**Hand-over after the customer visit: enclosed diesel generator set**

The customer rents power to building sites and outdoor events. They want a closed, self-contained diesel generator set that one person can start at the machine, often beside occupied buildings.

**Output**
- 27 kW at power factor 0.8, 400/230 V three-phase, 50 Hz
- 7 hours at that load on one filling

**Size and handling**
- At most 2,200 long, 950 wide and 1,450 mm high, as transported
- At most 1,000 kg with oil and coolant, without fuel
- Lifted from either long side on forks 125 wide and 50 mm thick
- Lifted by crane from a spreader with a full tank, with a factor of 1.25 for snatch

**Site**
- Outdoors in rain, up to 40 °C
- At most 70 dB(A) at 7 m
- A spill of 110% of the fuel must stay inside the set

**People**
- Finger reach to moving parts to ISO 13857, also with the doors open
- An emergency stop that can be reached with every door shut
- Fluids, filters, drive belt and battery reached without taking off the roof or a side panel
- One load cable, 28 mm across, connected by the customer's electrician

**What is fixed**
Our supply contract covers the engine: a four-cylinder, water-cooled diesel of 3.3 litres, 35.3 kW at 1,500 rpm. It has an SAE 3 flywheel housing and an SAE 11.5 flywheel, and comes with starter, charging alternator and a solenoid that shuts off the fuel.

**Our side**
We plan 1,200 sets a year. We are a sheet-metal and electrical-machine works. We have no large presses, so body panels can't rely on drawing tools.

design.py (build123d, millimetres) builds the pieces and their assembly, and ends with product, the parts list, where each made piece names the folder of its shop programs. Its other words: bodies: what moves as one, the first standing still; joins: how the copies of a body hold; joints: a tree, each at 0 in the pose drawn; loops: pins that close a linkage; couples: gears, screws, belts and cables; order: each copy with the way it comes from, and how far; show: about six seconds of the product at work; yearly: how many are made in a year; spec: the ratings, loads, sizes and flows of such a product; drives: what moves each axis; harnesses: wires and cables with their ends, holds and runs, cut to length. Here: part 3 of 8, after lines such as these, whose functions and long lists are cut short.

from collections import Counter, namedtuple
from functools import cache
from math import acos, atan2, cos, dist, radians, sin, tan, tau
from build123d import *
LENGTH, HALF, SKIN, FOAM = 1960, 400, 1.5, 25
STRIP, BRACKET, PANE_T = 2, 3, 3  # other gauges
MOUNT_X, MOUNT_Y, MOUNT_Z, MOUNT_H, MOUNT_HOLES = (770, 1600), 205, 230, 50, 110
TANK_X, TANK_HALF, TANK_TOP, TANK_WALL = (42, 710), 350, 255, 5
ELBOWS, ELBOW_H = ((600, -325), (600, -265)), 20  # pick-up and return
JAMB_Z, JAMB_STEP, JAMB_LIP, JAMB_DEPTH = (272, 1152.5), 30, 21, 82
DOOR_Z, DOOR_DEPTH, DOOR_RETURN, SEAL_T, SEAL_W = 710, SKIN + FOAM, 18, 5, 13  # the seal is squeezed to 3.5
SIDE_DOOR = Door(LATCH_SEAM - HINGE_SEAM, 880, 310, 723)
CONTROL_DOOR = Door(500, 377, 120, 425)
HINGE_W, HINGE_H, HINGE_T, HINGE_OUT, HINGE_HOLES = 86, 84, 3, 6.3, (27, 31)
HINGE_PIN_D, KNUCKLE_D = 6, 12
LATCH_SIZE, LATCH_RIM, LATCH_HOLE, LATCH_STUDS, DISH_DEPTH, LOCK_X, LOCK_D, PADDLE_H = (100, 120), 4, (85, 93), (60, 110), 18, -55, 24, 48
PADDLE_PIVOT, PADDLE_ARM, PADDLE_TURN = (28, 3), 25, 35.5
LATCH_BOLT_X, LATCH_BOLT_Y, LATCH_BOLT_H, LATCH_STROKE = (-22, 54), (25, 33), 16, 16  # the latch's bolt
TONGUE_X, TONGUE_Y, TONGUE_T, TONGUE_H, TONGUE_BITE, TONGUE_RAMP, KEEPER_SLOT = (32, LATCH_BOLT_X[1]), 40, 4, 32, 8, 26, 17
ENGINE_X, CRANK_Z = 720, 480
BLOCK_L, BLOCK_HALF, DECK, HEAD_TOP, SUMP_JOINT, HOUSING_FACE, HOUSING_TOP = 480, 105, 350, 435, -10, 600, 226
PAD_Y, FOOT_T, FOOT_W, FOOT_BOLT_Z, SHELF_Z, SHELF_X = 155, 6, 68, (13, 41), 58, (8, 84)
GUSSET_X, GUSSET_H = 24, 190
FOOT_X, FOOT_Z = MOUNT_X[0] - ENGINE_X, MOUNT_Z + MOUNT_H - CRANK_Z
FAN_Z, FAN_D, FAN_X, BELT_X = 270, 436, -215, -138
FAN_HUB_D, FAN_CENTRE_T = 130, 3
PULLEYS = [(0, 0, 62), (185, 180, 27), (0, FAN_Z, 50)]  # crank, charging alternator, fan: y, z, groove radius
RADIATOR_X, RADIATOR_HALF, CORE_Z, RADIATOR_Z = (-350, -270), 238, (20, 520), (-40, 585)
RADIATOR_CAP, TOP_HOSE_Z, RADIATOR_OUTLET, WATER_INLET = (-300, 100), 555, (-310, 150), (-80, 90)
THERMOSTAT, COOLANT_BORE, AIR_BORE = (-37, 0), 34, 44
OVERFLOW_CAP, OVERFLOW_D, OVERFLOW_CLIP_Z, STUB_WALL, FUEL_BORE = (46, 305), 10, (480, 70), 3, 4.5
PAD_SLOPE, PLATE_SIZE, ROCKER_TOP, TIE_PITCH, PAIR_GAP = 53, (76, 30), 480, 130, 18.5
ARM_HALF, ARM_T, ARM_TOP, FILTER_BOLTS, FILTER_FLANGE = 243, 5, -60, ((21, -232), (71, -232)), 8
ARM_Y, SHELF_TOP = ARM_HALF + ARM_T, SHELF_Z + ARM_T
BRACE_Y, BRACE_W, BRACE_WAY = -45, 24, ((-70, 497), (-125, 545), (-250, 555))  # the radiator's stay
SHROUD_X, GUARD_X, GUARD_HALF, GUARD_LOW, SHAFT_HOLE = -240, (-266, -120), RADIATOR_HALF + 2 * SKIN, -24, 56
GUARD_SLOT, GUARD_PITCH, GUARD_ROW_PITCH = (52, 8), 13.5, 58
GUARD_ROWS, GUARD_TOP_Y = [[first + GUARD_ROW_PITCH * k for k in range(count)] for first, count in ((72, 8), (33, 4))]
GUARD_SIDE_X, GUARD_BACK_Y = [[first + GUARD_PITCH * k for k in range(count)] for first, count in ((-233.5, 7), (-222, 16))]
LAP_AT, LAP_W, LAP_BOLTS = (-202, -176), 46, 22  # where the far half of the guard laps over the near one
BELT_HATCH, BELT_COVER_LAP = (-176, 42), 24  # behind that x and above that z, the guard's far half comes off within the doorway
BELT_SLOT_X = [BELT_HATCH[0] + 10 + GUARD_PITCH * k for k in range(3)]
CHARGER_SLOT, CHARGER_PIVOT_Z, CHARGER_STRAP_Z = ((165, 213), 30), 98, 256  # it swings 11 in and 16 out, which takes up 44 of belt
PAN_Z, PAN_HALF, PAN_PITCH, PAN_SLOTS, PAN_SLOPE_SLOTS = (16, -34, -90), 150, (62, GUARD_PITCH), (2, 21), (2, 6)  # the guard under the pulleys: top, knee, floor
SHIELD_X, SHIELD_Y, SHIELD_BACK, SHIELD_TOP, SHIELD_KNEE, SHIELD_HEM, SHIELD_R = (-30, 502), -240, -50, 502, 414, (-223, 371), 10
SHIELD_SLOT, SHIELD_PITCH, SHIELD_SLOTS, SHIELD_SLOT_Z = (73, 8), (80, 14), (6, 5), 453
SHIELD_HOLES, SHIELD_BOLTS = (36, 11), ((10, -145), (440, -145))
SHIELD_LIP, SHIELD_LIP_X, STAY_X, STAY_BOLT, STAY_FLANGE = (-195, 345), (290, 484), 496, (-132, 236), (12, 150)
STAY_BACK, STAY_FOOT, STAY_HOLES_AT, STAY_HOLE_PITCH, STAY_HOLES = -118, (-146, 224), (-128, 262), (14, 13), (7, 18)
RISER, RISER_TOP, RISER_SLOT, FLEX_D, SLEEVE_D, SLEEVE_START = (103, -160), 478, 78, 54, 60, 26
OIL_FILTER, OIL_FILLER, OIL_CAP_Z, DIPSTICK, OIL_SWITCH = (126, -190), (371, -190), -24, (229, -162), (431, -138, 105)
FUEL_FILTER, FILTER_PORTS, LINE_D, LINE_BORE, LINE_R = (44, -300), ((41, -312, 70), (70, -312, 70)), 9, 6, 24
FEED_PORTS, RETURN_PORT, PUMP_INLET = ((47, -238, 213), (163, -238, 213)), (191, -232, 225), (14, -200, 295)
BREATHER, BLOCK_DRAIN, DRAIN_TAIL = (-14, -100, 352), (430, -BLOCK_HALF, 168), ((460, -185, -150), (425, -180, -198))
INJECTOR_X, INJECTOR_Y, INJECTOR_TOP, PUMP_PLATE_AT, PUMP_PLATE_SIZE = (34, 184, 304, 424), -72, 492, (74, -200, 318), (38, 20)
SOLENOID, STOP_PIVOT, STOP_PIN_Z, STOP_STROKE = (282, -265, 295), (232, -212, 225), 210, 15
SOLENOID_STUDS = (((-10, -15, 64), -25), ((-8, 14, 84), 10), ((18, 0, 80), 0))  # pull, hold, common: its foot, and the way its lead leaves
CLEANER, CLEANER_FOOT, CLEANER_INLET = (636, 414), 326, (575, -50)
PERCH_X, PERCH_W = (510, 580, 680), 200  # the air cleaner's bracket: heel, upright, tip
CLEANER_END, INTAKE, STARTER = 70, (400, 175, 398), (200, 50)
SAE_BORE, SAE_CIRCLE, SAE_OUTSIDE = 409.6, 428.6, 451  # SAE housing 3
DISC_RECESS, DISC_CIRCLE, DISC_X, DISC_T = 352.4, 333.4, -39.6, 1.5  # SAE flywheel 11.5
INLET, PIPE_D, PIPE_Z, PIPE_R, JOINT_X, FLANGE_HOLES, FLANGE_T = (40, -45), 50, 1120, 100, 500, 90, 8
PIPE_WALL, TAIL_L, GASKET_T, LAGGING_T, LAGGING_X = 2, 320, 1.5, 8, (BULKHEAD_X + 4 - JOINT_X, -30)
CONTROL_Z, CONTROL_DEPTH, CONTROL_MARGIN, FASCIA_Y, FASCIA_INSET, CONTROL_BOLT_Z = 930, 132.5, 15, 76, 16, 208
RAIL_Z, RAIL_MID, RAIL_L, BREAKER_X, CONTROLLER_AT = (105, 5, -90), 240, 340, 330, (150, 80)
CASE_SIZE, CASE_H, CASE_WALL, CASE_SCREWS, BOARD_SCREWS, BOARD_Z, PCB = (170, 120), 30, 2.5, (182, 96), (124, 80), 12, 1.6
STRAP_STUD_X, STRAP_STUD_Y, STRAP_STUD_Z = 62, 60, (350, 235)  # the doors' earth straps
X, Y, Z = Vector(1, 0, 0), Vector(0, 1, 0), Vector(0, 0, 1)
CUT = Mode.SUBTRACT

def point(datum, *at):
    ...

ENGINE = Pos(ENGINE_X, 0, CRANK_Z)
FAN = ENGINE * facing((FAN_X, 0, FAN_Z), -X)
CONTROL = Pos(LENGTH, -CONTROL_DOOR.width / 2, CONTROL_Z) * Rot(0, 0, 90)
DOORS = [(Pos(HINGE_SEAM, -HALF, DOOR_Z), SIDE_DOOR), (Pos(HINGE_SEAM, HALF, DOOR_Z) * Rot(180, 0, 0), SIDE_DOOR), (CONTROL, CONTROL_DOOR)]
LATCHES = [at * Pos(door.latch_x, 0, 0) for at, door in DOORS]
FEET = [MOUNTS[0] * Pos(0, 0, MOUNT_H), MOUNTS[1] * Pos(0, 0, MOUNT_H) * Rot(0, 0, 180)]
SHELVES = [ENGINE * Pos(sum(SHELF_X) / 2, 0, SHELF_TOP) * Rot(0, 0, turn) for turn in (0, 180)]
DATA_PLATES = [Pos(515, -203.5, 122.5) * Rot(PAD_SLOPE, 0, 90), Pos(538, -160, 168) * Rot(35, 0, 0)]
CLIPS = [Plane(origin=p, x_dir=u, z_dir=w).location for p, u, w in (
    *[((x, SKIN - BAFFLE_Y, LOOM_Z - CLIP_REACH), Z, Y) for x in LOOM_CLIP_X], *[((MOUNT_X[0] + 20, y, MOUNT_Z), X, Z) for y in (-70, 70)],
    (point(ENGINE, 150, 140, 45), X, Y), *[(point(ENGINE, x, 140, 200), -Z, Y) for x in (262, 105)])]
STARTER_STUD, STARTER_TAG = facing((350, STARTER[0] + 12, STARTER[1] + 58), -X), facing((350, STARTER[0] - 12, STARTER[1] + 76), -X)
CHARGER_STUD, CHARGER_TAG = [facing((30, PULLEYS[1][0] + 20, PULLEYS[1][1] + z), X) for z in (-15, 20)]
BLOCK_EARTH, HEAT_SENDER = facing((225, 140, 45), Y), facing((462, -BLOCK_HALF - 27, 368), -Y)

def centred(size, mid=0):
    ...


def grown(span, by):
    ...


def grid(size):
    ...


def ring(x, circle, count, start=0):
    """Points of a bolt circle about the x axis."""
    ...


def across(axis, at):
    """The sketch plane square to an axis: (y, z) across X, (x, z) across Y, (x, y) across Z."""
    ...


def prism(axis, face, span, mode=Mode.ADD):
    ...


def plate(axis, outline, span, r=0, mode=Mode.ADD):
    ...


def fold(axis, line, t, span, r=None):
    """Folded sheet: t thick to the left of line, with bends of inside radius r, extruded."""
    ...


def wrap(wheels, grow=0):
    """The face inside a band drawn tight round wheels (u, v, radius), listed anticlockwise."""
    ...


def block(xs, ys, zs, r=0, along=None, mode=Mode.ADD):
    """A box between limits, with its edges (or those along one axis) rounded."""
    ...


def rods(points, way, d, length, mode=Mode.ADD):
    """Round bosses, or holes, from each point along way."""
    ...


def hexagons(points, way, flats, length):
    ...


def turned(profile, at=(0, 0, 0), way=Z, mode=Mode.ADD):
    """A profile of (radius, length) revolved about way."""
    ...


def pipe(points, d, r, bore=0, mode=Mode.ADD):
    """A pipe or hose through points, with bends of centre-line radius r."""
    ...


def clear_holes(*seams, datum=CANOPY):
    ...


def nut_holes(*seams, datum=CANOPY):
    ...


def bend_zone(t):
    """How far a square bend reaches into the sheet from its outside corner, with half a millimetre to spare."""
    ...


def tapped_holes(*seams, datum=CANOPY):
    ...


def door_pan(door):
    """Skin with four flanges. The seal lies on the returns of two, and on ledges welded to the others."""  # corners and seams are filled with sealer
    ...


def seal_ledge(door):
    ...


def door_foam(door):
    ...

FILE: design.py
def door_seal(door):
    xs, ys, zs = grown((0, door.width), SEAL_W - DOOR_RETURN), (DOOR_DEPTH, DOOR_DEPTH + SEAL_T), centred(door.height - 2 * bend_zone(SKIN))
    with BuildPart() as seal:
        block(xs, ys, zs, 4, Axis.Y)
        block(grown(xs, -SEAL_W), ys, grown(zs, -SEAL_W), 2, Axis.Y, CUT)
    return seal.part


def window(margin, ys, mode):
    block(centred(CASE_SIZE[0] + 2 * margin, CONTROLLER_AT[0]), ys, centred(CASE_SIZE[1] + 2 * margin, CONTROLLER_AT[1]), 10, Axis.Y, mode)


def make_door():
    with BuildPart() as door:
        door_pan(SIDE_DOOR)
        nut_holes("hinge door", datum=DOORS[0][0])
    return door.part


def make_door_ledge():
    return seal_ledge(SIDE_DOOR)


def make_door_lining():
    with BuildPart() as lining:
        door_foam(SIDE_DOOR)
        block((0, STRAP_STUD_X + 20), (SKIN, DOOR_DEPTH), (min(STRAP_STUD_Z) - 25, max(STRAP_STUD_Z) + 25), 10, Axis.Y, CUT)
    return lining.part


def make_door_seal():
    return door_seal(SIDE_DOOR)


def make_control_door():
    with BuildPart() as door:
        door_pan(CONTROL_DOOR)
        window(0, (0, SKIN), CUT)
        nut_holes("hinge door", datum=CONTROL)
    return door.part


def make_control_door_ledge():
    return seal_ledge(CONTROL_DOOR)


def make_control_door_lining():
    with BuildPart() as lining:
        door_foam(CONTROL_DOOR)
        window(13, (SKIN, DOOR_DEPTH), CUT)
    return lining.part


def make_control_door_seal():
    return door_seal(CONTROL_DOOR)


def make_window():
    with BuildPart() as pane:
        window(12, (SKIN, SKIN + PANE_T), Mode.ADD)
    return pane.part


def hinge_leaf(side):
    """The post's leaf (-1) has the lower knuckle, the door's (1) the upper."""
    axis, length = (0, -HINGE_OUT, side * 0.05), HINGE_H / 2 - 0.05
    with BuildPart() as leaf:
        block((side * (KNUCKLE_D + 1) / 2, side * HINGE_W / 2), (-HINGE_T, 0), centred(HINGE_H), 6, Axis.Y)
        block((0, side * 14), (-HINGE_T, 0), (axis[2], side * HINGE_H / 2))
        rods([axis], side * Z, KNUCKLE_D, length)
        rods([axis], side * Z, HINGE_PIN_D + 0.1 * (side > 0), length, CUT)
        rods([(side * HINGE_HOLES[0], -HINGE_T, s * HINGE_HOLES[1]) for s in (-1, 1)], Y, 6.6, HINGE_T, CUT)
    return leaf.part


def make_hinge_pin():
    end = HINGE_H / 2 + 0.05
    half = [(0, end + 2), (3, end + 1.6), (5, end + 0.6), (5, end), (HINGE_PIN_D / 2, end)]
    with BuildPart() as pin:
        turned(half + [(r, -z) for r, z in half[::-1]], (0, -HINGE_OUT, 0))
    return pin.part


def latch_outline(grow=0):
    corners = [(x, z, 8) for x, z in grid((LATCH_SIZE[0] - 16, LATCH_SIZE[1] - 16))]
    return wrap([corners[0], corners[2], corners[3], corners[1], (LOCK_X + 7, 0, 22)], grow)


def make_latch_gasket():
    with BuildPart() as gasket:
        prism(Y, latch_outline(LATCH_RIM), (-2.5, 0))
        fillet(gasket.faces().sort_by(Axis.Y)[0].edges(), 1.5)
        prism(Y, latch_outline(), (-2.5, 0), CUT)
    return gasket.part


def make_latch_dish():
    """The sleeve on its back guides the bolt and holds its spring."""
    sleeve = (LATCH_BOLT_X[0] - LATCH_STROKE - 1, TONGUE_X[0] - LATCH_STROKE)
    with BuildPart() as dish:
        prism(Y, latch_outline(), (-4, 0))
        fillet(dish.faces().sort_by(Axis.Y)[0].edges(), 2.5)
        block(centred(LATCH_HOLE[0] - 1), (0, DISH_DEPTH), centred(LATCH_HOLE[1] - 1), 8, Axis.Y)
        block(centred(LATCH_HOLE[0] - 4), (-20, DISH_DEPTH - 2), centred(LATCH_HOLE[1] - 4), 7, mode=CUT)
        block((sleeve[0] - 2, sleeve[1]), (DISH_DEPTH, LATCH_BOLT_Y[1] + 2), centred(LATCH_BOLT_H + 4))
        block(sleeve, grown(LATCH_BOLT_Y, 0.05), centred(LATCH_BOLT_H + 0.1), mode=CUT)
        block(centred(13, PADDLE_PIVOT[0]), (DISH_DEPTH - 3, DISH_DEPTH), centred(6.2), mode=CUT)  # passes the paddle's arm
        for s in (-1, 1):  # cheeks that carry the paddle's pin
            block((PADDLE_PIVOT[0] - 7, LATCH_HOLE[0] / 2 - 1), (-3, DISH_DEPTH - 1), (s * (PADDLE_H / 2 + 0.05), s * (PADDLE_H / 2 + 4)), 3, Axis.Z)
        rods([(*PADDLE_PIVOT, -PADDLE_H / 2 - 5)], Z, 5, PADDLE_H + 10)
        rods([(x, 0, z) for x, z in grid(LATCH_STUDS)], Y, 5, 10)
        rods([(LOCK_X, 0, 0)], -Y, LOCK_D - 5, 4, CUT)
    return dish.part


def make_lock_barrel():
    with BuildPart() as barrel:
        rods([(LOCK_X, -4, 0)], -Y, LOCK_D, 12)  # its dust cap
        fillet(barrel.faces().sort_by(Axis.Y)[0].edges(), 3)
        rods([(LOCK_X, -4, 0)], Y, LOCK_D - 5, DISH_DEPTH + 4)
        hexagons([(LOCK_X, 0, 0)], Y, 21, 4)  # its nut
    return barrel.part


def paddle_tip():
    return PADDLE_PIVOT[0] + LATCH_STROKE / 2, PADDLE_PIVOT[1] + PADDLE_ARM


def make_latch_paddle():
    x, y = PADDLE_PIVOT
    with BuildPart() as paddle:
        block((-20, x), (y - 5, y - 2), centred(PADDLE_H))
        fillet(paddle.faces().sort_by(Axis.X)[0].edges().filter_by(Axis.Y), 10)
        rods([(x, y, -PADDLE_H / 2)], Z, 11, PADDLE_H)
        prism(Z, wrap([(x, y, 1.5), (*paddle_tip(), 1.5)]), centred(6))
        rods([(*paddle_tip(), -3)], Z, 6, 6)
        rods([(x, y, -PADDLE_H / 2)], Z, 5.1, PADDLE_H, CUT)
    return paddle.part


def make_latch_bolt():
    with BuildPart() as bolt:
        block(LATCH_BOLT_X, LATCH_BOLT_Y, centred(LATCH_BOLT_H))
        block(TONGUE_X, (LATCH_BOLT_Y[0], TONGUE_Y), centred(TONGUE_H))
        block(centred(6.1, paddle_tip()[0]), LATCH_BOLT_Y, centred(6.4), mode=CUT)
        tapped_holes("tongue", datum=LATCHES[0])
    return bolt.part


def latch_tongue(edge, depth):
    """Catches behind the keeper's edge, which lies that deep; its ramp runs back to the shank, so that it meets the edge on the door's arc."""
    root, tip, top = TONGUE_X[1], edge + TONGUE_BITE, depth + TONGUE_RAMP
    with BuildPart() as tongue:
        block(TONGUE_X, (TONGUE_Y, TONGUE_Y + TONGUE_T), centred(TONGUE_H))
        block((root - 6, root), (TONGUE_Y, depth + 2), centred(TONGUE_H))
        plate(Z, [(root - 6, depth), (tip, depth), (tip, depth + 2), (root - 5.5, top), (root - 6, top)], centred(TONGUE_H))
        clear_holes("tongue", datum=LATCHES[0])
    return tongue.part


def make_cranked_tongue():
    return latch_tongue(SIDE_DOOR.width - JAMB_LIP - SIDE_DOOR.latch_x, JAMB_DEPTH)


def make_flat_tongue():
    return latch_tongue(CONTROL_DOOR.width - FASCIA_INSET - SKIN - CONTROL_DOOR.latch_x, TONGUE_Y)


# ---------------------------------------------------------------- engine: one bought unit, drawn from outside
def make_cylinder_block():
    half = [(140, SUMP_JOINT), (140, 70), (BLOCK_HALF, 135), (BLOCK_HALF, DECK)]
    plugs = [(399, BLOCK_HALF, 258), (452, BLOCK_HALF + 6, 300), (290, BLOCK_HALF, 250), (378, 140, 40)]
    with BuildPart() as casting:
        plate(X, half + [(-y, z) for y, z in half[::-1]], (0, BLOCK_L))
        fillet(casting.edges().filter_by(Axis.X).filter_by_position(Axis.Z, 60, 140), 60)
        block((0, BLOCK_L), centred(300), (SUMP_JOINT, 4), 8, Axis.Z)  # sump rail
        block((0, BLOCK_L), centred(2 * BLOCK_HALF + 12), (325, DECK))
        block((422, BLOCK_L), centred(2 * BLOCK_HALF + 12), (270, 325))
        for z, width in ((160, 226), (118, 244), (92, 268)):  # oil gallery and ribs
            block((0, BLOCK_L), centred(width), centred(12, z), 5, Axis.X)
        block((BLOCK_L - 16, BLOCK_L), centred(2 * BLOCK_HALF + 20), (0, 215), 5, Axis.X)
        block(centred(FOOT_W, FOOT_X), centred(2 * PAD_Y), (0, 75), 8, Axis.Y)  # pads for the feet
        for s in (-1, 1):  # core plugs
            rods([(x, s * (y - 5), z) for x, y, z in plugs], s * Y, 40, 8)
            rods([(x, s * (y - 3), z) for x, y, z in plugs], s * Y, 30, 8, CUT)
        turned([(0, 15), (39, 15), (39, 28), (26, 50), (0, 56)], (*OIL_FILTER, 0))  # oil filter head
        block(centred(56, OIL_FILTER[0]), (OIL_FILTER[1], -110), (30, 92), 10)
        rods([OIL_SWITCH], Y, 34, 30)
        rods([BLOCK_DRAIN], -Y, 34, 9)
        rods([BLOCK_DRAIN], -Y, 12.7, 30)
        rods([point(ENGINE.inverse() * clip, 0, 0, 0) for clip in CLIPS[-2:]], -Y, 18, 40)  # bosses for the loom's clips
        rods([(0, 0, 0)], X, 70.1, BLOCK_L, CUT)  # main bearings
        tapped_holes("engine feet", "clips", "block earth", "relays", datum=ENGINE)
    return casting.part


def make_cylinder_head():
    eyes = [(x, 92, HEAD_TOP + 15) for x in (30, BLOCK_L - 30)]
    with BuildPart() as head:
        block((0, BLOCK_L), centred(2 * BLOCK_HALF + 10), (DECK, HEAD_TOP), 10, Axis.Z)
        block((-62, 5), centred(70), (365, HEAD_TOP), 12)  # thermostat housing, with a lug for the radiator's stay
        turned([(0, 430), (25, 430), (25, 455), (COOLANT_BORE / 2, 470), (COOLANT_BORE / 2, 508), (0, 508)], (*THERMOSTAT, 0))
        prism(Y, wrap([(-30, 405, 18), (*BRACE_WAY[0], BRACE_W / 2)]), (BRACE_Y, BRACE_Y + 12))
        block((-26, 12), (BREATHER[1], -72), (DECK, 380), 4, Axis.Y)  # breather elbow
        rods([(BREATHER[0], -76, BREATHER[2])], -Y, 17, 50)
        block((30, 450), (BLOCK_HALF, INTAKE[1]), (365, 430), 16)  # intake manifold
        rods([Vector(INTAKE) + Y * 36], -Y, AIR_BORE, 50)
        hexagons([HEAT_SENDER.position], Y, 19, 24)
        for x, y, z in eyes:  # lifting eyes
            prism(Y, wrap([(x, HEAD_TOP - 30, 22), (x, z, 22)]), (y, y + 8))
        rods(eyes, Y, 24, 8, CUT)
        block((36, 444), (BLOCK_HALF + 8, INTAKE[1] - 6), (371, 424), 10, mode=CUT)
        rods([Vector(INTAKE) + Y * 36], -Y, AIR_BORE - 2 * STUB_WALL, 60, CUT)
        rods([(*THERMOSTAT, 385)], Z, COOLANT_BORE - 2 * STUB_WALL, 130, CUT)
        rods([(BREATHER[0], -80, BREATHER[2])], -Y, 12, 50, CUT)
        tapped_holes("radiator stay", datum=ENGINE)
    return head.part


def make_rocker_cover():
    with BuildPart() as cover:
        block((15, BLOCK_L - 15), (-42, 88), (HEAD_TOP, ROCKER_TOP), 24, Axis.Z)
        fillet(cover.faces().sort_by(Axis.Z)[-1].edges(), 16)
        hexagons([(x, 23, ROCKER_TOP) for x in (90, 240, 390)], Z, 13, 8)
    return cover.part

def make_gear_case():
    lobes = [(0, 0, 85), (45, 150, 62), (-150, 240, 84), (-168, 92, 60)]  # crank, camshaft, injection pump, auxiliary drive
    bosses = [(y + r * cos(radians(a)), z + r * sin(radians(a))) for (y, z, r), turns in zip(lobes, ((250, 310), (0,), (95, 130, 168, 200), (140, 195, 240))) for a in turns]
    with BuildPart() as case:
        prism(X, wrap(lobes, -4), (-58, 0))
        fillet(case.faces().sort_by(Axis.X)[0].edges(), 8)
        prism(X, wrap(lobes, 3), (-46, -36))  # flange of the cover
        rods([(-52, *p) for p in bosses], X, 18, 24)
        rods([(-28, *p) for p in bosses], X, 14, 26)
        hexagons([(-52, *p) for p in bosses], -X, 12, 10)
        turned([(0, 50), (55, 50), (45, 70), (45, 117), (0, 117)], way=-X)  # front seal housing
        turned([(0, 0), (62, 0), (62, 92), (35, 104), (35, 117), (0, 117)], (0, 0, FAN_Z), -X)  # water pump
        for d, mode in ((COOLANT_BORE, Mode.ADD), (COOLANT_BORE - 2 * STUB_WALL, CUT)):
            pipe([(WATER_INLET[0], 25, 250), (*WATER_INLET, 110), (*WATER_INLET, 40)], d, 50, mode=mode)
        rods([(0, 0, 0)], -X, 45.1, 120, CUT)
        rods([(-60, 0, FAN_Z)], -X, 30.1, 60, CUT)
    return case.part


def make_sump():
    x, y = OIL_FILLER
    with BuildPart() as sump:
        block((10, BLOCK_L - 10), centred(250), (-100, 20), 25)
        block((185, 440), centred(254), (-222, 20), 28)
        block((0, BLOCK_L), centred(300), (SUMP_JOINT, 30), mode=CUT)
        block((0, BLOCK_L), centred(300), (SUMP_JOINT - 12, SUMP_JOINT), 8, Axis.Z)
        hexagons([(u, s * 140, SUMP_JOINT - 12) for u in range(20, BLOCK_L, 88) for s in (-1, 1)], -Z, 13, 6)
        block(centred(88, x + 10), (-135, -120), (-155, -85), 12, Axis.Y)  # filler flange and neck
        hexagons([(x + 10 + u, -135, v - 120) for u, v in grid((68, 48))], -Y, 11, 6)
        pipe([(x, -125, -120), (x, y, -120), (x, y, -60)], 46, 32)
        rods([(x, y, -66)], Z, 58, OIL_CAP_Z + 66)
        turned([(0, -70), (12, -62), (12, -30), (6, -26), (6, 0), (0, 0)], (*DIPSTICK, 0))
        block(centred(20, DIPSTICK[0]), (DIPSTICK[1], -120), (-60, -32))
        rods([(408, -115, -200)], -Y, 34, 22)  # drain plug
        hexagons([(408, -137, -200)], -Y, 19, 10)
        rods([(*DIPSTICK, 0)], -Z, 6, 40, CUT)
        block((16, BLOCK_L - 16), centred(238), (-94, 20), 19, mode=CUT)
        block((191, 434), centred(236), (-216, 20), 22, mode=CUT)
        pipe([(x, -110, -120), (x, y, -120), (x, y, OIL_CAP_Z)], 38, 32, mode=CUT)
        rods([(0, 0, 0)], X, 70.1, BLOCK_L, CUT)
    return sump.part


def make_flywheel_housing():
    """SAE housing 3."""
    with BuildPart() as housing:
        turned([(0, BLOCK_L), (205, BLOCK_L), (217, BLOCK_L + 12), (220, HOUSING_FACE - 26), (SAE_OUTSIDE / 2, HOUSING_FACE - 22),
                (SAE_OUTSIDE / 2, HOUSING_FACE), (0, HOUSING_FACE)], way=X)
        plate(X, [(-232, 43), (232, 43), (232, 82), (174, 158), (-174, 158), (-232, 82)], (488, 548), 5)  # side mounting pads
        with BuildSketch(*[Plane(seat) for seat in DATA_PLATES]):
            RectangleRounded(PLATE_SIZE[0] + 4, PLATE_SIZE[1] + 4, 4)
        extrude(amount=-18)
        rods([(536, -122, 171)], Vector(0, -122, 171), 32, 12)  # plug for a speed pick-up
        hexagons([(536, -122, 171)], Vector(0, -122, 171), 22, 20)
        block((488, 548), centred(464), (-58, -28), 4, Axis.Y)
        block((488, 496), centred(460), (-30, 45))
        block((486, 590), centred(210), (150, HOUSING_TOP), 6, Axis.Z)
        block((STAY_X + SKIN, 516), centred(28, STAY_BOLT[0]), (150, STAY_BOLT[1] + 14), 6, Axis.X)
        rods([(BLOCK_L, *STARTER)], X, 110, 60)
        rods([(BLOCK_L + 15, 0, 0)], X, SAE_BORE, 120, CUT)
        rods([(BLOCK_L, 0, 0)], X, 70.1, 15, CUT)
        rods([(x, -232, z) for x, z in ((520, 57), (504, -42), (536, -42))], Y, 12, 16, CUT)
        tapped_holes("housing", "shield stay", "cleaner bracket", datum=ENGINE)
    return housing.part


def data_plate(length, width):
    with BuildPart() as blank:
        block(centred(length), centred(width), (0, 0.8), 3, Axis.Z)
        rods([(x, 0, 0.8) for x in centred(length - 0.4 * width)], Z, width / 6, 1.2)  # drive rivets
    return blank.part


def pulley(wheel):
    """A V-pulley in the belt's plane."""
    y, z, r = wheel
    half = [(0, 10), (r + 10, 10), (r + 10, 7.25), (r, 3.75)]
    turned(half + [(a, -b) for a, b in half[::-1]], (BELT_X, y, z), X)


def make_flywheel():
    """The engine's output: crankshaft, front pulley and SAE flywheel 11.5."""
    floor = HOUSING_FACE + DISC_X
    with BuildPart() as crank:
        turned([(0, BELT_X), (22.5, BELT_X), (22.5, 0.1), (35, 0.1), (35, 495.1), (60, 495.1), (60, 500), (200, 500), (200, 516), (188, 516),
                (188, floor + 8), (DISC_RECESS / 2, floor + 8), (DISC_RECESS / 2, floor), (150, floor), (140, floor - 28), (0, floor - 28)], way=X)
        pulley(PULLEYS[0])
        tapped_holes("discs", datum=ENGINE)
    return crank.part


def make_fan_pulley():
    with BuildPart() as hub:
        pulley(PULLEYS[2])
        turned([(0, FAN_X - 5), (10, FAN_X - 5), (10, FAN_X), (32, FAN_X), (32, BELT_X), (15, BELT_X), (15, -60.1), (0, -60.1)], (0, 0, FAN_Z), X)
        tapped_holes("fan", datum=ENGINE)
    return hub.part


def make_charging_alternator():
    y, z, _ = PULLEYS[1]
    with BuildPart() as case:
        turned([(0, -117), (30, -117), (58, -100), (58, 10), (48, 30), (0, 30)], (0, y, z), X)
        for x in (-92, -16):  # cooling slots
            rods([Vector(p) + Vector(0, y, z) for p in ring(x, 116, 20, 9)], X, 9, 16, CUT)
        prism(X, wrap([(y, CHARGER_PIVOT_Z, 13), (y, z, 30), (y, CHARGER_STRAP_Z, 11), (y, z, 30)]), (1, 9))  # its two lugs
        block((9, 26), (134, y + 12), (CHARGER_PIVOT_Z - 12, CHARGER_PIVOT_Z + 8), 4, Axis.X)  # the bracket that it pivots on
        prism(X, wrap([(BLOCK_HALF + 11, CHARGER_STRAP_Z, 11), (y + 32, CHARGER_STRAP_Z, 11)]), (9, 15))  # the slotted strap that sets the belt's tension
        prism(X, wrap([(y + u, CHARGER_STRAP_Z, 4.5) for u in (-22, 32)]), (9, 15), CUT)
        hexagons([(15, BLOCK_HALF + 11, CHARGER_STRAP_Z), (15, y, CHARGER_STRAP_Z), (26, y, CHARGER_PIVOT_Z)], X, 13, 6)
        rods([CHARGER_STUD.position], X, 6, 12)
        rods([(-117, y, z)], X, 17.1, 60, CUT)
    return case.part


def make_charging_pulley():
    with BuildPart() as wheel:
        pulley(PULLEYS[1])
        rods([(BELT_X, *PULLEYS[1][:2])], X, 17, 80.9)
    return wheel.part


def make_fan_belt():
    with BuildPart() as belt:
        prism(X, wrap(PULLEYS, 9), centred(7.5, BELT_X))
        prism(X, wrap(PULLEYS), centred(7.5, BELT_X), CUT)
    return belt.part


def make_starter():
    y, z = STARTER
    with BuildPart() as starter:
        turned([(0, 270), (36, 270), (45, 280), (45, 440), (48, 445), (48, BLOCK_L), (0, BLOCK_L)], (0, y, z), X)
        rods([(350, y, z + 64)], X, 52, 120)
        rods([STARTER_STUD.position], -X, 8, 14)
    return starter.part


def make_exhaust_manifold():
    with BuildPart() as manifold:
        block((-5, 460), (-176, -120), (398, 450), 20)
        for x in (60, 180, 300, 420):
            block(centred(64, x), (-135, -BLOCK_HALF - 5), (392, 432), 8, Axis.Y)
        rods([(*RISER, 425)], Z, 58, RISER_TOP - 425)
        exhaust_flange(Z, RISER, (RISER_TOP - 12, RISER_TOP))
        rods([(*p, 440) for p in SHIELD_BOLTS], Z, 18, SHIELD_TOP - SKIN - 440)
        rods([(*RISER, 440)], Z, PIPE_D - 2 * PIPE_WALL, 70, CUT)
        tapped_holes("shield", "riser", datum=ENGINE)
    return manifold.part


def make_injection_pump():
    """In-line pump with governor, feed pump, hand primer and the pipes to the injectors."""
    outlets = [42 + 31 * k for k in range(4)]
    (left, y, z), (right, _, _) = FEED_PORTS
    with BuildPart() as pump:
        rods([(0, -160, 240)], X, 90, 22)
        block((8, 168), (-204, -118), (195, 282), 14)
        block((4, 166), (-200, -125), (270, 338), 7)
        block((30, 160), (-208, -195), (252, 294), 4, Axis.Y)  # side cover
        hexagons([(x, -208, 274) for x in (62, 126)], -Y, 11, 6)
        hexagons([(x, -200, 303) for x in (44, 106)], -Y, 10, 4)
        hexagons([(x, -168, 338) for x in outlets], Z, 21, 24)
        block((166, 262), (-200, -120), (205, 348), 18)  # governor
        block((206, 216), (-204, -117), (200, 352), 8, Axis.X)
        rods([(196, -170, 345)], Z, 26, 10)
        rods([(196, -170, 349)], Z, 12, 6, CUT)
        hexagons([(x, -200, 300) for x in (228, 246)], -Y, 10, 7)
        block((222, STOP_PIVOT[0]), (-222, -190), centred(22, STOP_PIVOT[2]), 6, Axis.X)
        rods([STOP_PIVOT], X, 8, 12)
        rods([(236, -195, 252)], -Y, 22, 13)  # speed lever, its nut and its stop screw
        prism(Y, wrap([(236, 252, 10), (235, 280, 5)]), (-215, -208))
        hexagons([(236, -215, 252)], -Y, 11, 6)
        hexagons([(216, -211, 272)], X, 10, 5)
        block((206, 216), (-218, -200), centred(16, 272), 4, Axis.X)
        hexagons([(216, -199, z) for z in (210, 305, 342)], X, 8, 5)  # screws of the governor's cover
        turned([(0, 162), (4.5, 162), (4.5, 180), (9, 182), (9, 192), (3, 192), (3, 230), (0, 230)], (0, -211, 272), X)
        rods([(137, -198, 241)], -Y, 18, 18)  # oil feed
        hexagons([(137, -216, 241)], -Y, 14, 6)
        pipe([(137, -210, 241), (176, -208, 200), (176, -150, 196), (176, -150, 220)], 7, 10)
        rods([(left + 8, y, z)], X, 26, right - left - 16)  # feed pump
        block((72, 136), (-250, -195), (192, 236), 9)
        turned([(0, 230), (11, 230), (11, 262), (15, 264), (15, 272), (0, 274)], (115, -248, 0))
        hexagons([(82, -242, 230)], Z, 17, 14)  # its strainer
        rods([(154, -198, 322)], -Y, 20, 42)  # overflow valve, leak-off pipe and return pipe
        hexagons([(154, -240, 322)], -Y, 17, 6)
        rods([(154, -215, 322)], Z, 11, 40)
        pipe([(154, -215, 350), (154, -215, INJECTOR_TOP - 5), (154, INJECTOR_Y, INJECTOR_TOP - 5)], 5, 12)
        rods([(INJECTOR_X[0], INJECTOR_Y, INJECTOR_TOP - 5)], X, 6, INJECTOR_X[3] - INJECTOR_X[0])
        pipe([(154, RETURN_PORT[1], 322), (*RETURN_PORT[:2], 316), RETURN_PORT], 9, 20, FUEL_BORE)
        rods([PUMP_INLET], -Y, 6.4, 22)
        rods([Vector(PUMP_INLET) + Y * 10], -Y, FUEL_BORE, 32, CUT)
        rods([(left, y, z)], X, 8, right - left, CUT)
        for k, (x, injector) in enumerate(zip(outlets, INJECTOR_X)):
            out, level = -214 + 8 * k, 440 - 11 * k
            pipe([(x, -168, 360), (x, -168, 381), (x, out, 381), (x, out, level), (injector - 14, out, level), (injector, out, 470), (injector, INJECTOR_Y, 470)], 6, 8)
            rods([(injector, INJECTOR_Y, HEAD_TOP)], Z, 20, INJECTOR_TOP - HEAD_TOP)
            hexagons([(injector, INJECTOR_Y - 8, 470)], -Y, 17, 16)
    return pump.part


def banjo(tail):
    with BuildPart() as union:
        rods([(-8, 0, 0)], X, 20, 16)
        hexagons([(8, 0, 0)], X, 17, 8)
        turned([(0, 0), (6, 0), (6, 18), (tail / 2, 18), (tail / 2, 36), (0, 36)], way=-Z)
        rods([(-8, 0, 0)], X, 8, 13, CUT)
        rods([(0, 0, 0)], -Z, FUEL_BORE, 36, CUT)
    return union.part


def make_feed_banjo():
    return banjo(6.4)


def make_supply_banjo():
    return banjo(8)


def make_return_union():
    with BuildPart() as union:
        hexagons([(0, 0, 0)], -Z, 20, 26)
        turned([(0, 26), (7, 26), (7, 34), (4, 34), (4, 58), (0, 58)], way=-Z)
        rods([(0, 0, 0)], -Z, FUEL_BORE, 58, CUT)
    return union.part


def make_stop_solenoid():
    with BuildPart() as case:
        turned([(17.1, 0), (26, 0), (28, 2), (28, 52), (29, 52), (29, 58), (24, 62), (0, 62), (0, STOP_STROKE + 10), (17.1, STOP_STROKE + 10)])
        block((-34, -24), (0, 65), (12, 34))  # bracket to the governor
        block((-58, -24), (59, 65), (16, 34))
        for foot, _ in SOLENOID_STUDS:
            rods([foot], -Z, 14, foot[2] - 56)
            rods([foot], Z, 5, 10)
    return case.part


def make_solenoid_plunger():
    pin = STOP_PIN_Z - SOLENOID[2]
    with BuildPart() as plunger:
        turned([(0, 10), (17, 10), (17, -46), (13, -52), (4, -54), (4, pin + 8), (0, pin + 8)])
        hexagons([(0, 0, -66)], Z, 11, 6)
        block(centred(8), centred(24), centred(18, pin), 6, Axis.X)
        block(centred(8), centred(15), centred(8.1, pin), 4, Axis.X, CUT)
    return plunger.part


def make_stop_lever():
    x, y, z = STOP_PIVOT
    with BuildPart() as lever:
        prism(X, wrap([(y, z, 9), (SOLENOID[1], STOP_PIN_Z, 8)]), (x + 0.1, x + 9))
        turned([(0, 224), (4, 224), (4, 287), (9, 287), (9, 303), (14, 303), (14, 309), (0, 309)], (0, SOLENOID[1], STOP_PIN_Z), X)
        rods([STOP_PIVOT], X, 8.1, 12, CUT)
    return lever.part


def make_terminal_boot():
    with BuildPart() as boot:
        turned([(0, 0), (10, 0), (10, 15), (7, 20), (0, 20)])
        turned([(0, 0), (7, 0), (6, 20), (0, 20)], (0, 0, 9), X)
        rods([(0, 0, 0)], Z, 5, 11, CUT)
    return boot.part


def make_oil_pressure_switch():
    with BuildPart() as switch:
        hexagons([(0, 0, 0)], -Y, 24, 10)
        rods([(0, -10, 0)], -Y, 22, 12)
        rods([(0, -22, 0)], -Y, 5, 10)
    return switch.part


def filter_can(d, length):
    with BuildPart() as can:
        rods([(0, 0, 0)], -Z, d - 2, length)
        fillet(can.edges().sort_by(Axis.Z)[0], 10)
        rods([(0, 0, 0)], -Z, d, 7)
    return can.part


def make_oil_filter():
    return filter_can(78, 140)


def make_oil_filler_cap():
    with BuildPart() as cap:
        rods([(0, 0, 0)], Z, 72, 11)
        fillet(cap.edges().sort_by(Axis.Z)[-1], 5)
        turned([(0, 11), (27, 11), (24, 13), (0, 14)])
    return cap.part


def make_dipstick():
    with BuildPart() as stick:
        turned([(0, -40), (3, -40), (3, 0), (11, 0), (11, 10), (5, 18), (0, 18)])
        with Locations(Pos(0, 0, 27) * Rot(0, 0, -15) * Rot(0, 90, 0)):
            Torus(11, 3.5)
    return stick.part


# ---------------------------------------------------------------- what the set's maker adds to the engine
def make_engine_foot():
    """About the top of its mount, with +y toward the engine."""
    with BuildPart() as foot:
        fold(X, [(MOUNT_Y - ARM_HALF, 0), (MOUNT_Y - PAD_Y, 0), (MOUNT_Y - PAD_Y, SHELF_TOP + 5 - FOOT_Z)], FOOT_T, centred(FOOT_W))
        clear_holes("mount top", "engine feet", datum=FEET[0])
    return foot.part


def make_foot_gusset():
    out, back, top = MOUNT_Y - ARM_HALF, MOUNT_Y - PAD_Y - FOOT_T, GUSSET_H
    with BuildPart() as gusset:
        plate(X, [(out, FOOT_T), (back - 12, FOOT_T), (back, FOOT_T + 12), (back, top), (out, top)], centred(ARM_T))
    return gusset.part


def make_radiator_arm():
    """Carries the radiator from the engine's foot, and a shelf on its upright."""
    tip, (front, heel) = RADIATOR_X[0] - 2, SHELF_X
    with BuildPart() as arm:
        plate(Y, [(tip, ARM_TOP), (tip, -150), (-30, FOOT_Z), (heel, FOOT_Z), (heel, SHELF_Z), (front, SHELF_Z), (front, ARM_TOP)], (0, ARM_T), 5)
        prism(Y, wrap([(FOOT_X, z, 15) for z in (FOOT_BOLT_Z[0], SHELF_TOP)]), (0, ARM_T), CUT)  # the way in for the foot's bolts
        clear_holes("radiator", datum=ENGINE * Pos(0, -ARM_Y, 0))
    return arm.part


def make_filter_shelf():
    """Takes the fuel filter or the overflow bottle; about the middle of its top, on the crank's plane."""
    with BuildPart() as shelf:
        block(centred(SHELF_X[1] - SHELF_X[0]), (-ARM_Y, -PAD_Y - FOOT_T), (-ARM_T, 0), 4, Axis.Z)
        nut_holes("filter", datum=SHELVES[0])
    return shelf.part


def make_radiator_stay():
    with BuildPart() as stay:
        for ends in zip(BRACE_WAY, BRACE_WAY[1:]):
            prism(Y, wrap([(*end, BRACE_W / 2) for end in ends]), (BRACE_Y - ARM_T, BRACE_Y))
        clear_holes("radiator stay", datum=ENGINE)
    return stay.part


def make_fuel_filter_head():
    (x, y), top = FUEL_FILTER, SHELF_TOP + FILTER_FLANGE
    with BuildPart() as head:
        block(grown(SHELF_X, 2), (-ARM_Y - 18, -220), (SHELF_TOP, top), 5, Axis.Z)
        block(grown(SHELF_X, 2), (-ARM_Y - 18, -ARM_Y - 2), (30, top), 5, Axis.Z)
        turned([(0, 15), (45, 15), (45, 22), (36, 24), (34, 36), (0, 36)], (x, y, 0))
        block(grown(SHELF_X, 2), (y - 21, -ARM_Y - 6), (30, 54), 5, Axis.Z)
        for u in centred(26, x):  # ribs
            plate(X, [(y + 4, 54), (-ARM_Y - 17, 54), (-ARM_Y - 17, top)], centred(4, u))
        for (u, v, w), way in zip(FILTER_PORTS, (-X, X)):  # banjos on their bosses
            rods([(u, v, 22)], Z, 25, w - 31)
            rods([(u, v, w - 9)], Z, 20, 17)
            hexagons([(u, v, w + 8)], Z, 17, 8)
            turned([(0, 0), (5.5, 0), (5.5, 16), (3.2, 16), (3.2, 32), (0, 32)], (u, v, w), way)
            rods([(u, v, w)], way, FUEL_BORE, 32, CUT)
            rods([(u, v, w + 4)], -Z, 8, w, CUT)
        clear_holes("filter", datum=ENGINE)
    return head.part


def make_fuel_filter():
    with BuildPart() as can:
        add(filter_can(98, 122))
        turned([(0, -120), (16, -120), (16, -132), (9, -136), (9, -165), (0, -165)])  # water drain
    return can.part


def make_overflow_bottle():
    with BuildPart() as bottle:
        block(SHELF_X, (220, ARM_Y + 24), (SHELF_TOP, SHELF_TOP + FILTER_FLANGE), 8, Axis.Z)
        block((-4, 96), (ARM_Y + 2, 335), (-90, 72), 14)
        turned([(0, 70), (18, 70), (18, 84), (3.2, 84), (3.2, 104), (0, 104)], (*OVERFLOW_CAP, 0))
        block((-1, 93), (ARM_Y + 5, 332), (-87, 62), 11, mode=CUT)
        rods([(*OVERFLOW_CAP, -80)], Z, 6.4, 150)  # dip tube
        rods([(*OVERFLOW_CAP, -80)], Z, 4, 184, CUT)
        clear_holes("filter", datum=ENGINE)
    return bottle.part


def make_radiator():
    mid, inside, bore = sum(RADIATOR_X) / 2, 2 * RADIATOR_HALF - 32, COOLANT_BORE - 2 * STUB_WALL
    with BuildPart() as radiator:
        block(RADIATOR_X, centred(2 * RADIATOR_HALF), (-130, RADIATOR_Z[1]))
        block(RADIATOR_X, centred(2 * ARM_HALF), (-130, ARM_TOP))
        block(RADIATOR_X, centred(inside), (-130, RADIATOR_Z[0]), mode=CUT)
        block(RADIATOR_X, centred(inside), CORE_Z, mode=CUT)
        rods([(RADIATOR_X[1], 0, TOP_HOSE_Z)], X, COOLANT_BORE, 32)
        rods([(*RADIATOR_OUTLET, RADIATOR_Z[0])], -Z, COOLANT_BORE, 32)
        turned([(0, 0), (20, 0), (20, 22), (30, 22), (30, 32), (0, 36)], (*RADIATOR_CAP, RADIATOR_Z[1]))
        rods([(*RADIATOR_CAP, RADIATOR_Z[1] + 11)], Y, 6.4, 48)
        block((RADIATOR_X[1] - 8, BRACE_WAY[2][0] + 12), (BRACE_Y, BRACE_Y + 12), centred(BRACE_W + 4, BRACE_WAY[2][1]), 6, Axis.Y)
        for tank in ((RADIATOR_Z[0], CORE_Z[0]), (CORE_Z[1], RADIATOR_Z[1])):
            block(grown(RADIATOR_X, -STUB_WALL), centred(inside), grown(tank, -STUB_WALL), mode=CUT)
        for section, mode in (((56, 4), Mode.ADD), ((55, 3), CUT)):  # flat tubes
            with BuildSketch(across(Z, CORE_Z[0] - STUB_WALL)):
                with Locations((mid, 0)), GridLocations(0, 10, 1, 44):
                    Rectangle(*section)
            extrude(amount=CORE_Z[1] - CORE_Z[0] + 2 * STUB_WALL, mode=mode)
        rods([(mid, 0, TOP_HOSE_Z)], X, bore, 80, CUT)
        rods([(*RADIATOR_OUTLET, RADIATOR_Z[0] + 10)], -Z, bore, 50, CUT)
        rods([(*RADIATOR_CAP, RADIATOR_Z[1] + 20)], -Z, 32, 30, CUT)
        rods([(*RADIATOR_CAP, RADIATOR_Z[1] + 11)], Y, 4, 48, CUT)
        tapped_holes("radiator", "shroud", "radiator stay", "overflow clips", datum=ENGINE)
    return radiator.part


def make_cooling_fan():
    """About its seat on the pulley; the blades push the air along +z."""
    with BuildPart() as blade:
        for r, chord, pitch in ((52, 60, 42), (FAN_D / 2 - 5, 95, 24)):
            with BuildSketch(across(X, r)):
                with Locations((0, 24)):
                    Rectangle(chord, 3, rotation=pitch)
        loft()
    with BuildPart() as fan:
        rods([(0, 0, -FAN_CENTRE_T)], Z, FAN_HUB_D, 50)
        with PolarLocations(0, 7):
            add(blade.part)
        rods([(0, 0, -FAN_CENTRE_T)], Z, FAN_HUB_D - 10, 50, CUT)
        rods([(0, 0, 0)], Z, FAN_HUB_D - 4, FAN_CENTRE_T, CUT)
    return fan.part


def make_fan_centre():
    """A steel plate, moulded into the fan's hub; the bolts bear on it alone."""
    with BuildPart() as centre:
        with BuildSketch():
            Circle(FAN_HUB_D / 2 - 2)
            Circle(10.1, mode=CUT)
        extrude(amount=FAN_CENTRE_T)
        clear_holes("fan", datum=FAN)
    return centre.part


def make_fan_shroud():
    side, (low, high), lip = RADIATOR_HALF + SKIN, CORE_Z, RADIATOR_X[1] + 1
    with BuildPart() as shroud:
        fold(Z, [(-305, -side), (SHROUD_X, -side), (SHROUD_X, side), (-305, side)], SKIN, (low + 4, high - 4))
        fold(Y, [(lip, low), (SHROUD_X, low), (SHROUD_X, high), (lip, high)], SKIN, centred(2 * side - 8))
        rods([(SHROUD_X, 0, FAN_Z)], -X, FAN_D + 16, SKIN, CUT)
        clear_holes("shroud", datum=ENGINE)
        nut_holes("fan guard", datum=ENGINE)
    return shroud.part


def guard_slots(axis, columns, rows, span):
    with BuildSketch() as slots:
        with Locations([(u, z) for u in columns for z in rows]):
            SlotOverall(*GUARD_SLOT, rotation=90)
    prism(axis, slots.sketch, span, CUT)


def guard_half(xs, side, zs):
    """The near half of a cage round fan and belt: side, back and top, with room for the two shafts."""
    (front, back), (low, top), zone = xs, zs, bend_zone(SKIN)
    fold(Z, [(front, -side), (back, -side), (back, -0.5)], SKIN, (low, top - zone))
    fold(Y, [(back, low), (back, top), (front, top)], SKIN, (zone - side, -0.5))
    block((front, back - zone), (-side, SKIN - side), (top - zone, top))  # side and top run on to close the corner
    block((front, back - zone), (SKIN + 0.7 - side, zone - side), (top - SKIN, top))
    with BuildSketch() as rear:
        with Locations((0, FAN_Z)):
            Circle(SHAFT_HOLE / 2)
        with Locations((0, GUARD_LOW)):
            SlotCenterToCenter(-2 * GUARD_LOW, SHAFT_HOLE, rotation=90)
    prism(X, rear.sketch, (back - SKIN, back), CUT)


def back_and_top_slots(back, top, rows):
    """The two columns nearest the middle leave out the rows at the fan's shaft."""
    guard_slots(X, GUARD_BACK_Y[:-2], rows, (back - SKIN, back))
    guard_slots(X, GUARD_BACK_Y[-2:], [z for z in rows if abs(z - FAN_Z) > GUARD_ROW_PITCH], (back - SKIN, back))
    guard_slots(Z, BELT_SLOT_X, [-y for y in GUARD_TOP_Y], (top - SKIN, top))


def make_near_fan_guard():
    ((inner, _), high), back, top = CHARGER_SLOT, GUARD_X[1], CORE_Z[1] + SKIN
    with BuildPart() as guard:
        guard_half(GUARD_X, GUARD_HALF, (GUARD_LOW, top))
        guard_slots(Y, GUARD_SIDE_X, GUARD_ROWS, (-GUARD_HALF, SKIN - GUARD_HALF))
        back_and_top_slots(back, top, GUARD_ROWS)
        block((back - SKIN, back), (-2, inner), centred(high - 2, PULLEYS[1][1]))  # fills the far half's slot
        clear_holes("fan guard", datum=ENGINE)
        nut_holes("pulley guard", "guard lap", datum=ENGINE)
    return guard.part


def make_far_fan_guard():
    """The strips at the front and the foot that carry the belt cover."""
    (x, z), top = BELT_HATCH, CORE_Z[1] + 2 * SKIN
    with BuildPart() as guard:
        fold(X, [(GUARD_HALF, GUARD_LOW), (GUARD_HALF, top), (0.5, top)], SKIN, (GUARD_X[0], x))
        fold(Z, [(GUARD_X[1], SHAFT_HOLE / 2), (GUARD_X[1], GUARD_HALF), (x, GUARD_HALF)], SKIN, (GUARD_LOW, z))
        block(centred(LAP_W, LAP_AT[0]), (LAP_AT[1] - 12, 20), (top - SKIN, top), 5, Axis.Z)
        columns = [u for u in GUARD_SIDE_X if u < x - BELT_COVER_LAP]
        guard_slots(Y, columns, GUARD_ROWS, (GUARD_HALF - SKIN, GUARD_HALF))
        guard_slots(Z, columns, GUARD_TOP_Y[:-1], (top - SKIN, top))
        clear_holes("fan guard", "guard lap", datum=ENGINE)
        nut_holes("pulley guard", "belt cover", datum=ENGINE)
    return guard.part


def make_belt_cover():
    """Side, back and top of the guard's far half. It slides off the charging alternator's shaft and out by the far door, and bares the belt, the pulleys and the fan's back."""
    (x, z), back, top, side = BELT_HATCH, GUARD_X[1] + SKIN, CORE_Z[1] + 3 * SKIN, GUARD_HALF + SKIN
    (_, outer), high = CHARGER_SLOT
    with BuildPart() as cover:
        guard_half((x - BELT_COVER_LAP + 3, back), side, (z - BELT_COVER_LAP, top))
        guard_slots(Y, BELT_SLOT_X, GUARD_ROWS, (-side, SKIN - side))
        back_and_top_slots(back, top, GUARD_ROWS[:2] + GUARD_ROWS[3:])
        mirror(about=Plane.XZ, mode=Mode.REPLACE)
        block((back - SKIN, back), (-20, outer), centred(high, PULLEYS[1][1]), 10, Axis.X, CUT)
        clear_holes("belt cover", datum=ENGINE)
    return cover.part


def make_pulley_guard():
    (front, back), side, (top, knee, low) = GUARD_X, GUARD_HALF + SKIN, PAN_Z
    half = [(PAN_HALF - 4, low + 4), (side - 6, knee), (side - 6, GUARD_LOW - 0.5)]
    with BuildPart() as guard:
        fold(X, [(-side, top), (-side, knee), (-PAN_HALF, low), (PAN_HALF, low), (side, knee), (side, top)], SKIN, (front + 4, back - 4))
        fold(Y, [(front, knee), (front, low), (back, low), (back, knee)], SKIN, centred(2 * half[0][0]))
        for xs in ((front, front + SKIN), (back - SKIN, back)):
            plate(X, half + [(-y, z) for y, z in half[::-1]], xs)
        for s in (-1, 1):
            block((back - 10, back + 30), (s * GUARD_HALF, s * side), (knee + 4, top), 3, Axis.Y)
        with BuildSketch(across(Z, low)):
            with Locations((sum(GUARD_X) / 2, 0)), GridLocations(*PAN_PITCH, *PAN_SLOTS):
                SlotOverall(*GUARD_SLOT)
        extrude(amount=SKIN, mode=CUT)
        slopes = [Plane((sum(GUARD_X) / 2, s * (PAN_HALF + side) / 2, (knee + low) / 2), X, (0, s * (low - knee), side - PAN_HALF)) for s in (-1, 1)]
        with BuildSketch(*slopes):
            with GridLocations(*PAN_PITCH, *PAN_SLOPE_SLOTS):
                SlotOverall(*GUARD_SLOT)
        extrude(amount=2 * SKIN, both=True, mode=CUT)
        clear_holes("pulley guard", datum=ENGINE)
    return guard.part


def make_heat_shield():
    """Its slot goes round the exhaust flex."""
    mid, knee, hem, pitch = sum(SHIELD_X) / 2, Vector(SHIELD_Y, SHIELD_KNEE), Vector(SHIELD_HEM), SHIELD_PITCH[1]
    field = [place.position + Vector(mid, (SHIELD_Y + SHIELD_R + SHIELD_BACK) / 2) for place in GridLocations(pitch, pitch, *SHIELD_HOLES)]
    holes = [p for p in field if dist((p.X, min(p.Y, RISER[1])), RISER) > RISER_SLOT / 2 + 9 and all(dist((p.X, p.Y), bolt) > 15 for bolt in SHIELD_BOLTS)]
    with BuildPart() as shield:
        fold(X, [(SHIELD_BACK, SHIELD_TOP), (SHIELD_Y, SHIELD_TOP), knee, hem], SKIN, SHIELD_X, SHIELD_R)
        fold(X, [hem, hem + (hem - knee).normalized() * 4, SHIELD_LIP], SKIN, SHIELD_LIP_X, 6)  # the lip stops short of the pump and the stay
        with BuildSketch(across(Y, SHIELD_Y + SKIN)):
            with Locations((mid, SHIELD_SLOT_Z)), GridLocations(*SHIELD_PITCH, *SHIELD_SLOTS):
                SlotOverall(*SHIELD_SLOT)
        extrude(amount=SKIN, mode=CUT)
        with BuildSketch(across(Z, SHIELD_TOP)):
            with Locations(holes):
                Circle(SHIELD_SLOT[1] / 2)
            SlotCenterPoint((RISER[0], SHIELD_BACK), RISER, RISER_SLOT)
        extrude(amount=-SKIN, mode=CUT)
        clear_holes("shield", datum=ENGINE)
    return shield.part


def make_shield_stay():
    top, face, (y, z), (wide, high) = SHIELD_TOP - SKIN, SHIELD_Y + SKIN, STAY_HOLES_AT, STAY_HOLE_PITCH
    knee, foot = Vector(STAY_X, face, SHIELD_KNEE + 3), Vector(STAY_X, *STAY_FOOT)
    field = [Vector(STAY_X, y - wide * (i + j % 2 / 2), z + high * j) for i in range(STAY_HOLES[0]) for j in range(STAY_HOLES[1])]
    holes = [p for p in field if (p - foot).dot((knee - foot).cross(X).normalized()) > 12]
    with BuildPart() as flange:  # along its sloping edge
        fold(Z, [(STAY_FLANGE[0], 4.5), (0, 4.5), (0, -2)], SKIN, (2, STAY_FLANGE[1]))
    with BuildPart() as stay:
        plate(X, [(STAY_BACK, top), (face + SHIELD_R, top), (face, top - SHIELD_R), (knee.Y, knee.Z), STAY_FOOT, (STAY_BACK, foot.Z)], (STAY_X, STAY_X + SKIN))
        add(Plane(origin=foot, x_dir=X, z_dir=foot - knee).location * Pos(0, 0, -STAY_FLANGE[1] - 4) * flange.part)
        rods(holes, X, SHIELD_SLOT[1], SKIN, CUT)
        clear_holes("shield stay", datum=ENGINE)
    return stay.part


def make_air_cleaner():
    """The air swirls in by the upright pipe, passes the element and leaves along the axis."""
    (x, z), stub, end = CLEANER, AIR_BORE / 2, CLEANER_END
    with BuildPart() as cleaner:
        turned([(0, -172), (58, -172), (66, -164), (68, -128), (84, -124), (84, -108), (80, -106), (80, end - 10), (70, end), (stub, end), (stub, end + 36), (0, end + 36)],
               (x, 0, z), Y)
        block(centred(72, x), centred(120), (CLEANER_FOOT, z - 60), 6, Axis.Z)
        rods([(*CLEANER_INLET, z)], Z, AIR_BORE, 122)
        turned([(0, 60), (13, 60), (13, 84), (15, 84), (15, 90), (4, 108), (0, 108)], (x, -148, z), -Z)  # dust valve
        with Locations([Pos(x, -118, z) * Rot(0, turn, 0) * Pos(0, 0, 85) for turn in (100, 220, 340)]):  # the cover's clips
            Box(12, 34, 5)
        turned([(0, -168), (56, -168), (62, -162), (64, -120), (73, -118), (73, end - 10), (68, end - 4), (stub - STUB_WALL, end - 4), (stub - STUB_WALL, end + 36), (0, end + 36)],
               (x, 0, z), Y, CUT)
        rods([(*CLEANER_INLET, z + 10)], Z, AIR_BORE - 2 * STUB_WALL, 122, CUT)
        tapped_holes("cleaner", datum=ENGINE)
    return cleaner.part


def make_air_filter_element():
    with BuildPart() as element:
        turned([(0, -168), (20, -168), (20, -150), (60, -150), (60, CLEANER_END - 4), (32, CLEANER_END - 4), (32, -144), (0, -144)], (CLEANER[0], 0, CLEANER[1]), Y)
    return element.part


def make_cleaner_bracket():
    (heel, upright, tip), top = PERCH_X, CLEANER_FOOT - BRACKET
    with BuildPart() as bracket:
        fold(Y, [(heel, HOUSING_TOP), (upright, HOUSING_TOP), (upright, top), (tip, top)], BRACKET, centred(PERCH_W))
        clear_holes("cleaner", "cleaner bracket", datum=ENGINE)
    return bracket.part


def make_bracket_gusset():
    (_, upright, tip), low, top = PERCH_X, HOUSING_TOP + 10, CLEANER_FOOT - BRACKET
    with BuildPart() as gusset:
        plate(Y, [(upright, low), (upright + 8, low), (tip - 6, top - 8), (tip - 6, top), (upright + 8, top), (upright, top - 8)], centred(BRACKET))
    return gusset.part


# ---------------------------------------------------------------- hoses
def hose(points, d, bore, r):
    with BuildPart() as tube:
        pipe(points, d, r, bore)
    return tube.part


def tank_port(k):
    """The hose's end on a tank elbow, from the engine's datum."""
    return ELBOWS[k][0] + 16 - ENGINE_X, ELBOWS[k][1], TANK_TOP + ELBOW_H - CRANK_Z


def make_top_hose():
    return hose([(*THERMOSTAT, 480), (*THERMOSTAT, TOP_HOSE_Z), (RADIATOR_X[1] + 3, 0, TOP_HOSE_Z)], COOLANT_BORE + 8, COOLANT_BORE, 45)


def make_bottom_hose():
    return hose([(*RADIATOR_OUTLET, RADIATOR_Z[0] - 3), (*RADIATOR_OUTLET, -130), (*WATER_INLET, -130), (*WATER_INLET, 70)], COOLANT_BORE + 8, COOLANT_BORE, 50)


def make_inlet_hose():
    """Draws from the cool end of the canopy."""
    x, y = CLEANER_INLET
    return hose([(x, y, 508), (x, y, 600), (x + 160, y, 600)], AIR_BORE + 8, AIR_BORE, 55)


def make_air_hose():
    (x, z), (u, v, w) = CLEANER, INTAKE
    return hose([(x, CLEANER_END + 6, z), (x, 258, z), (u, 258, w), (u, v + 6, w)], AIR_BORE + 8, AIR_BORE, 45)
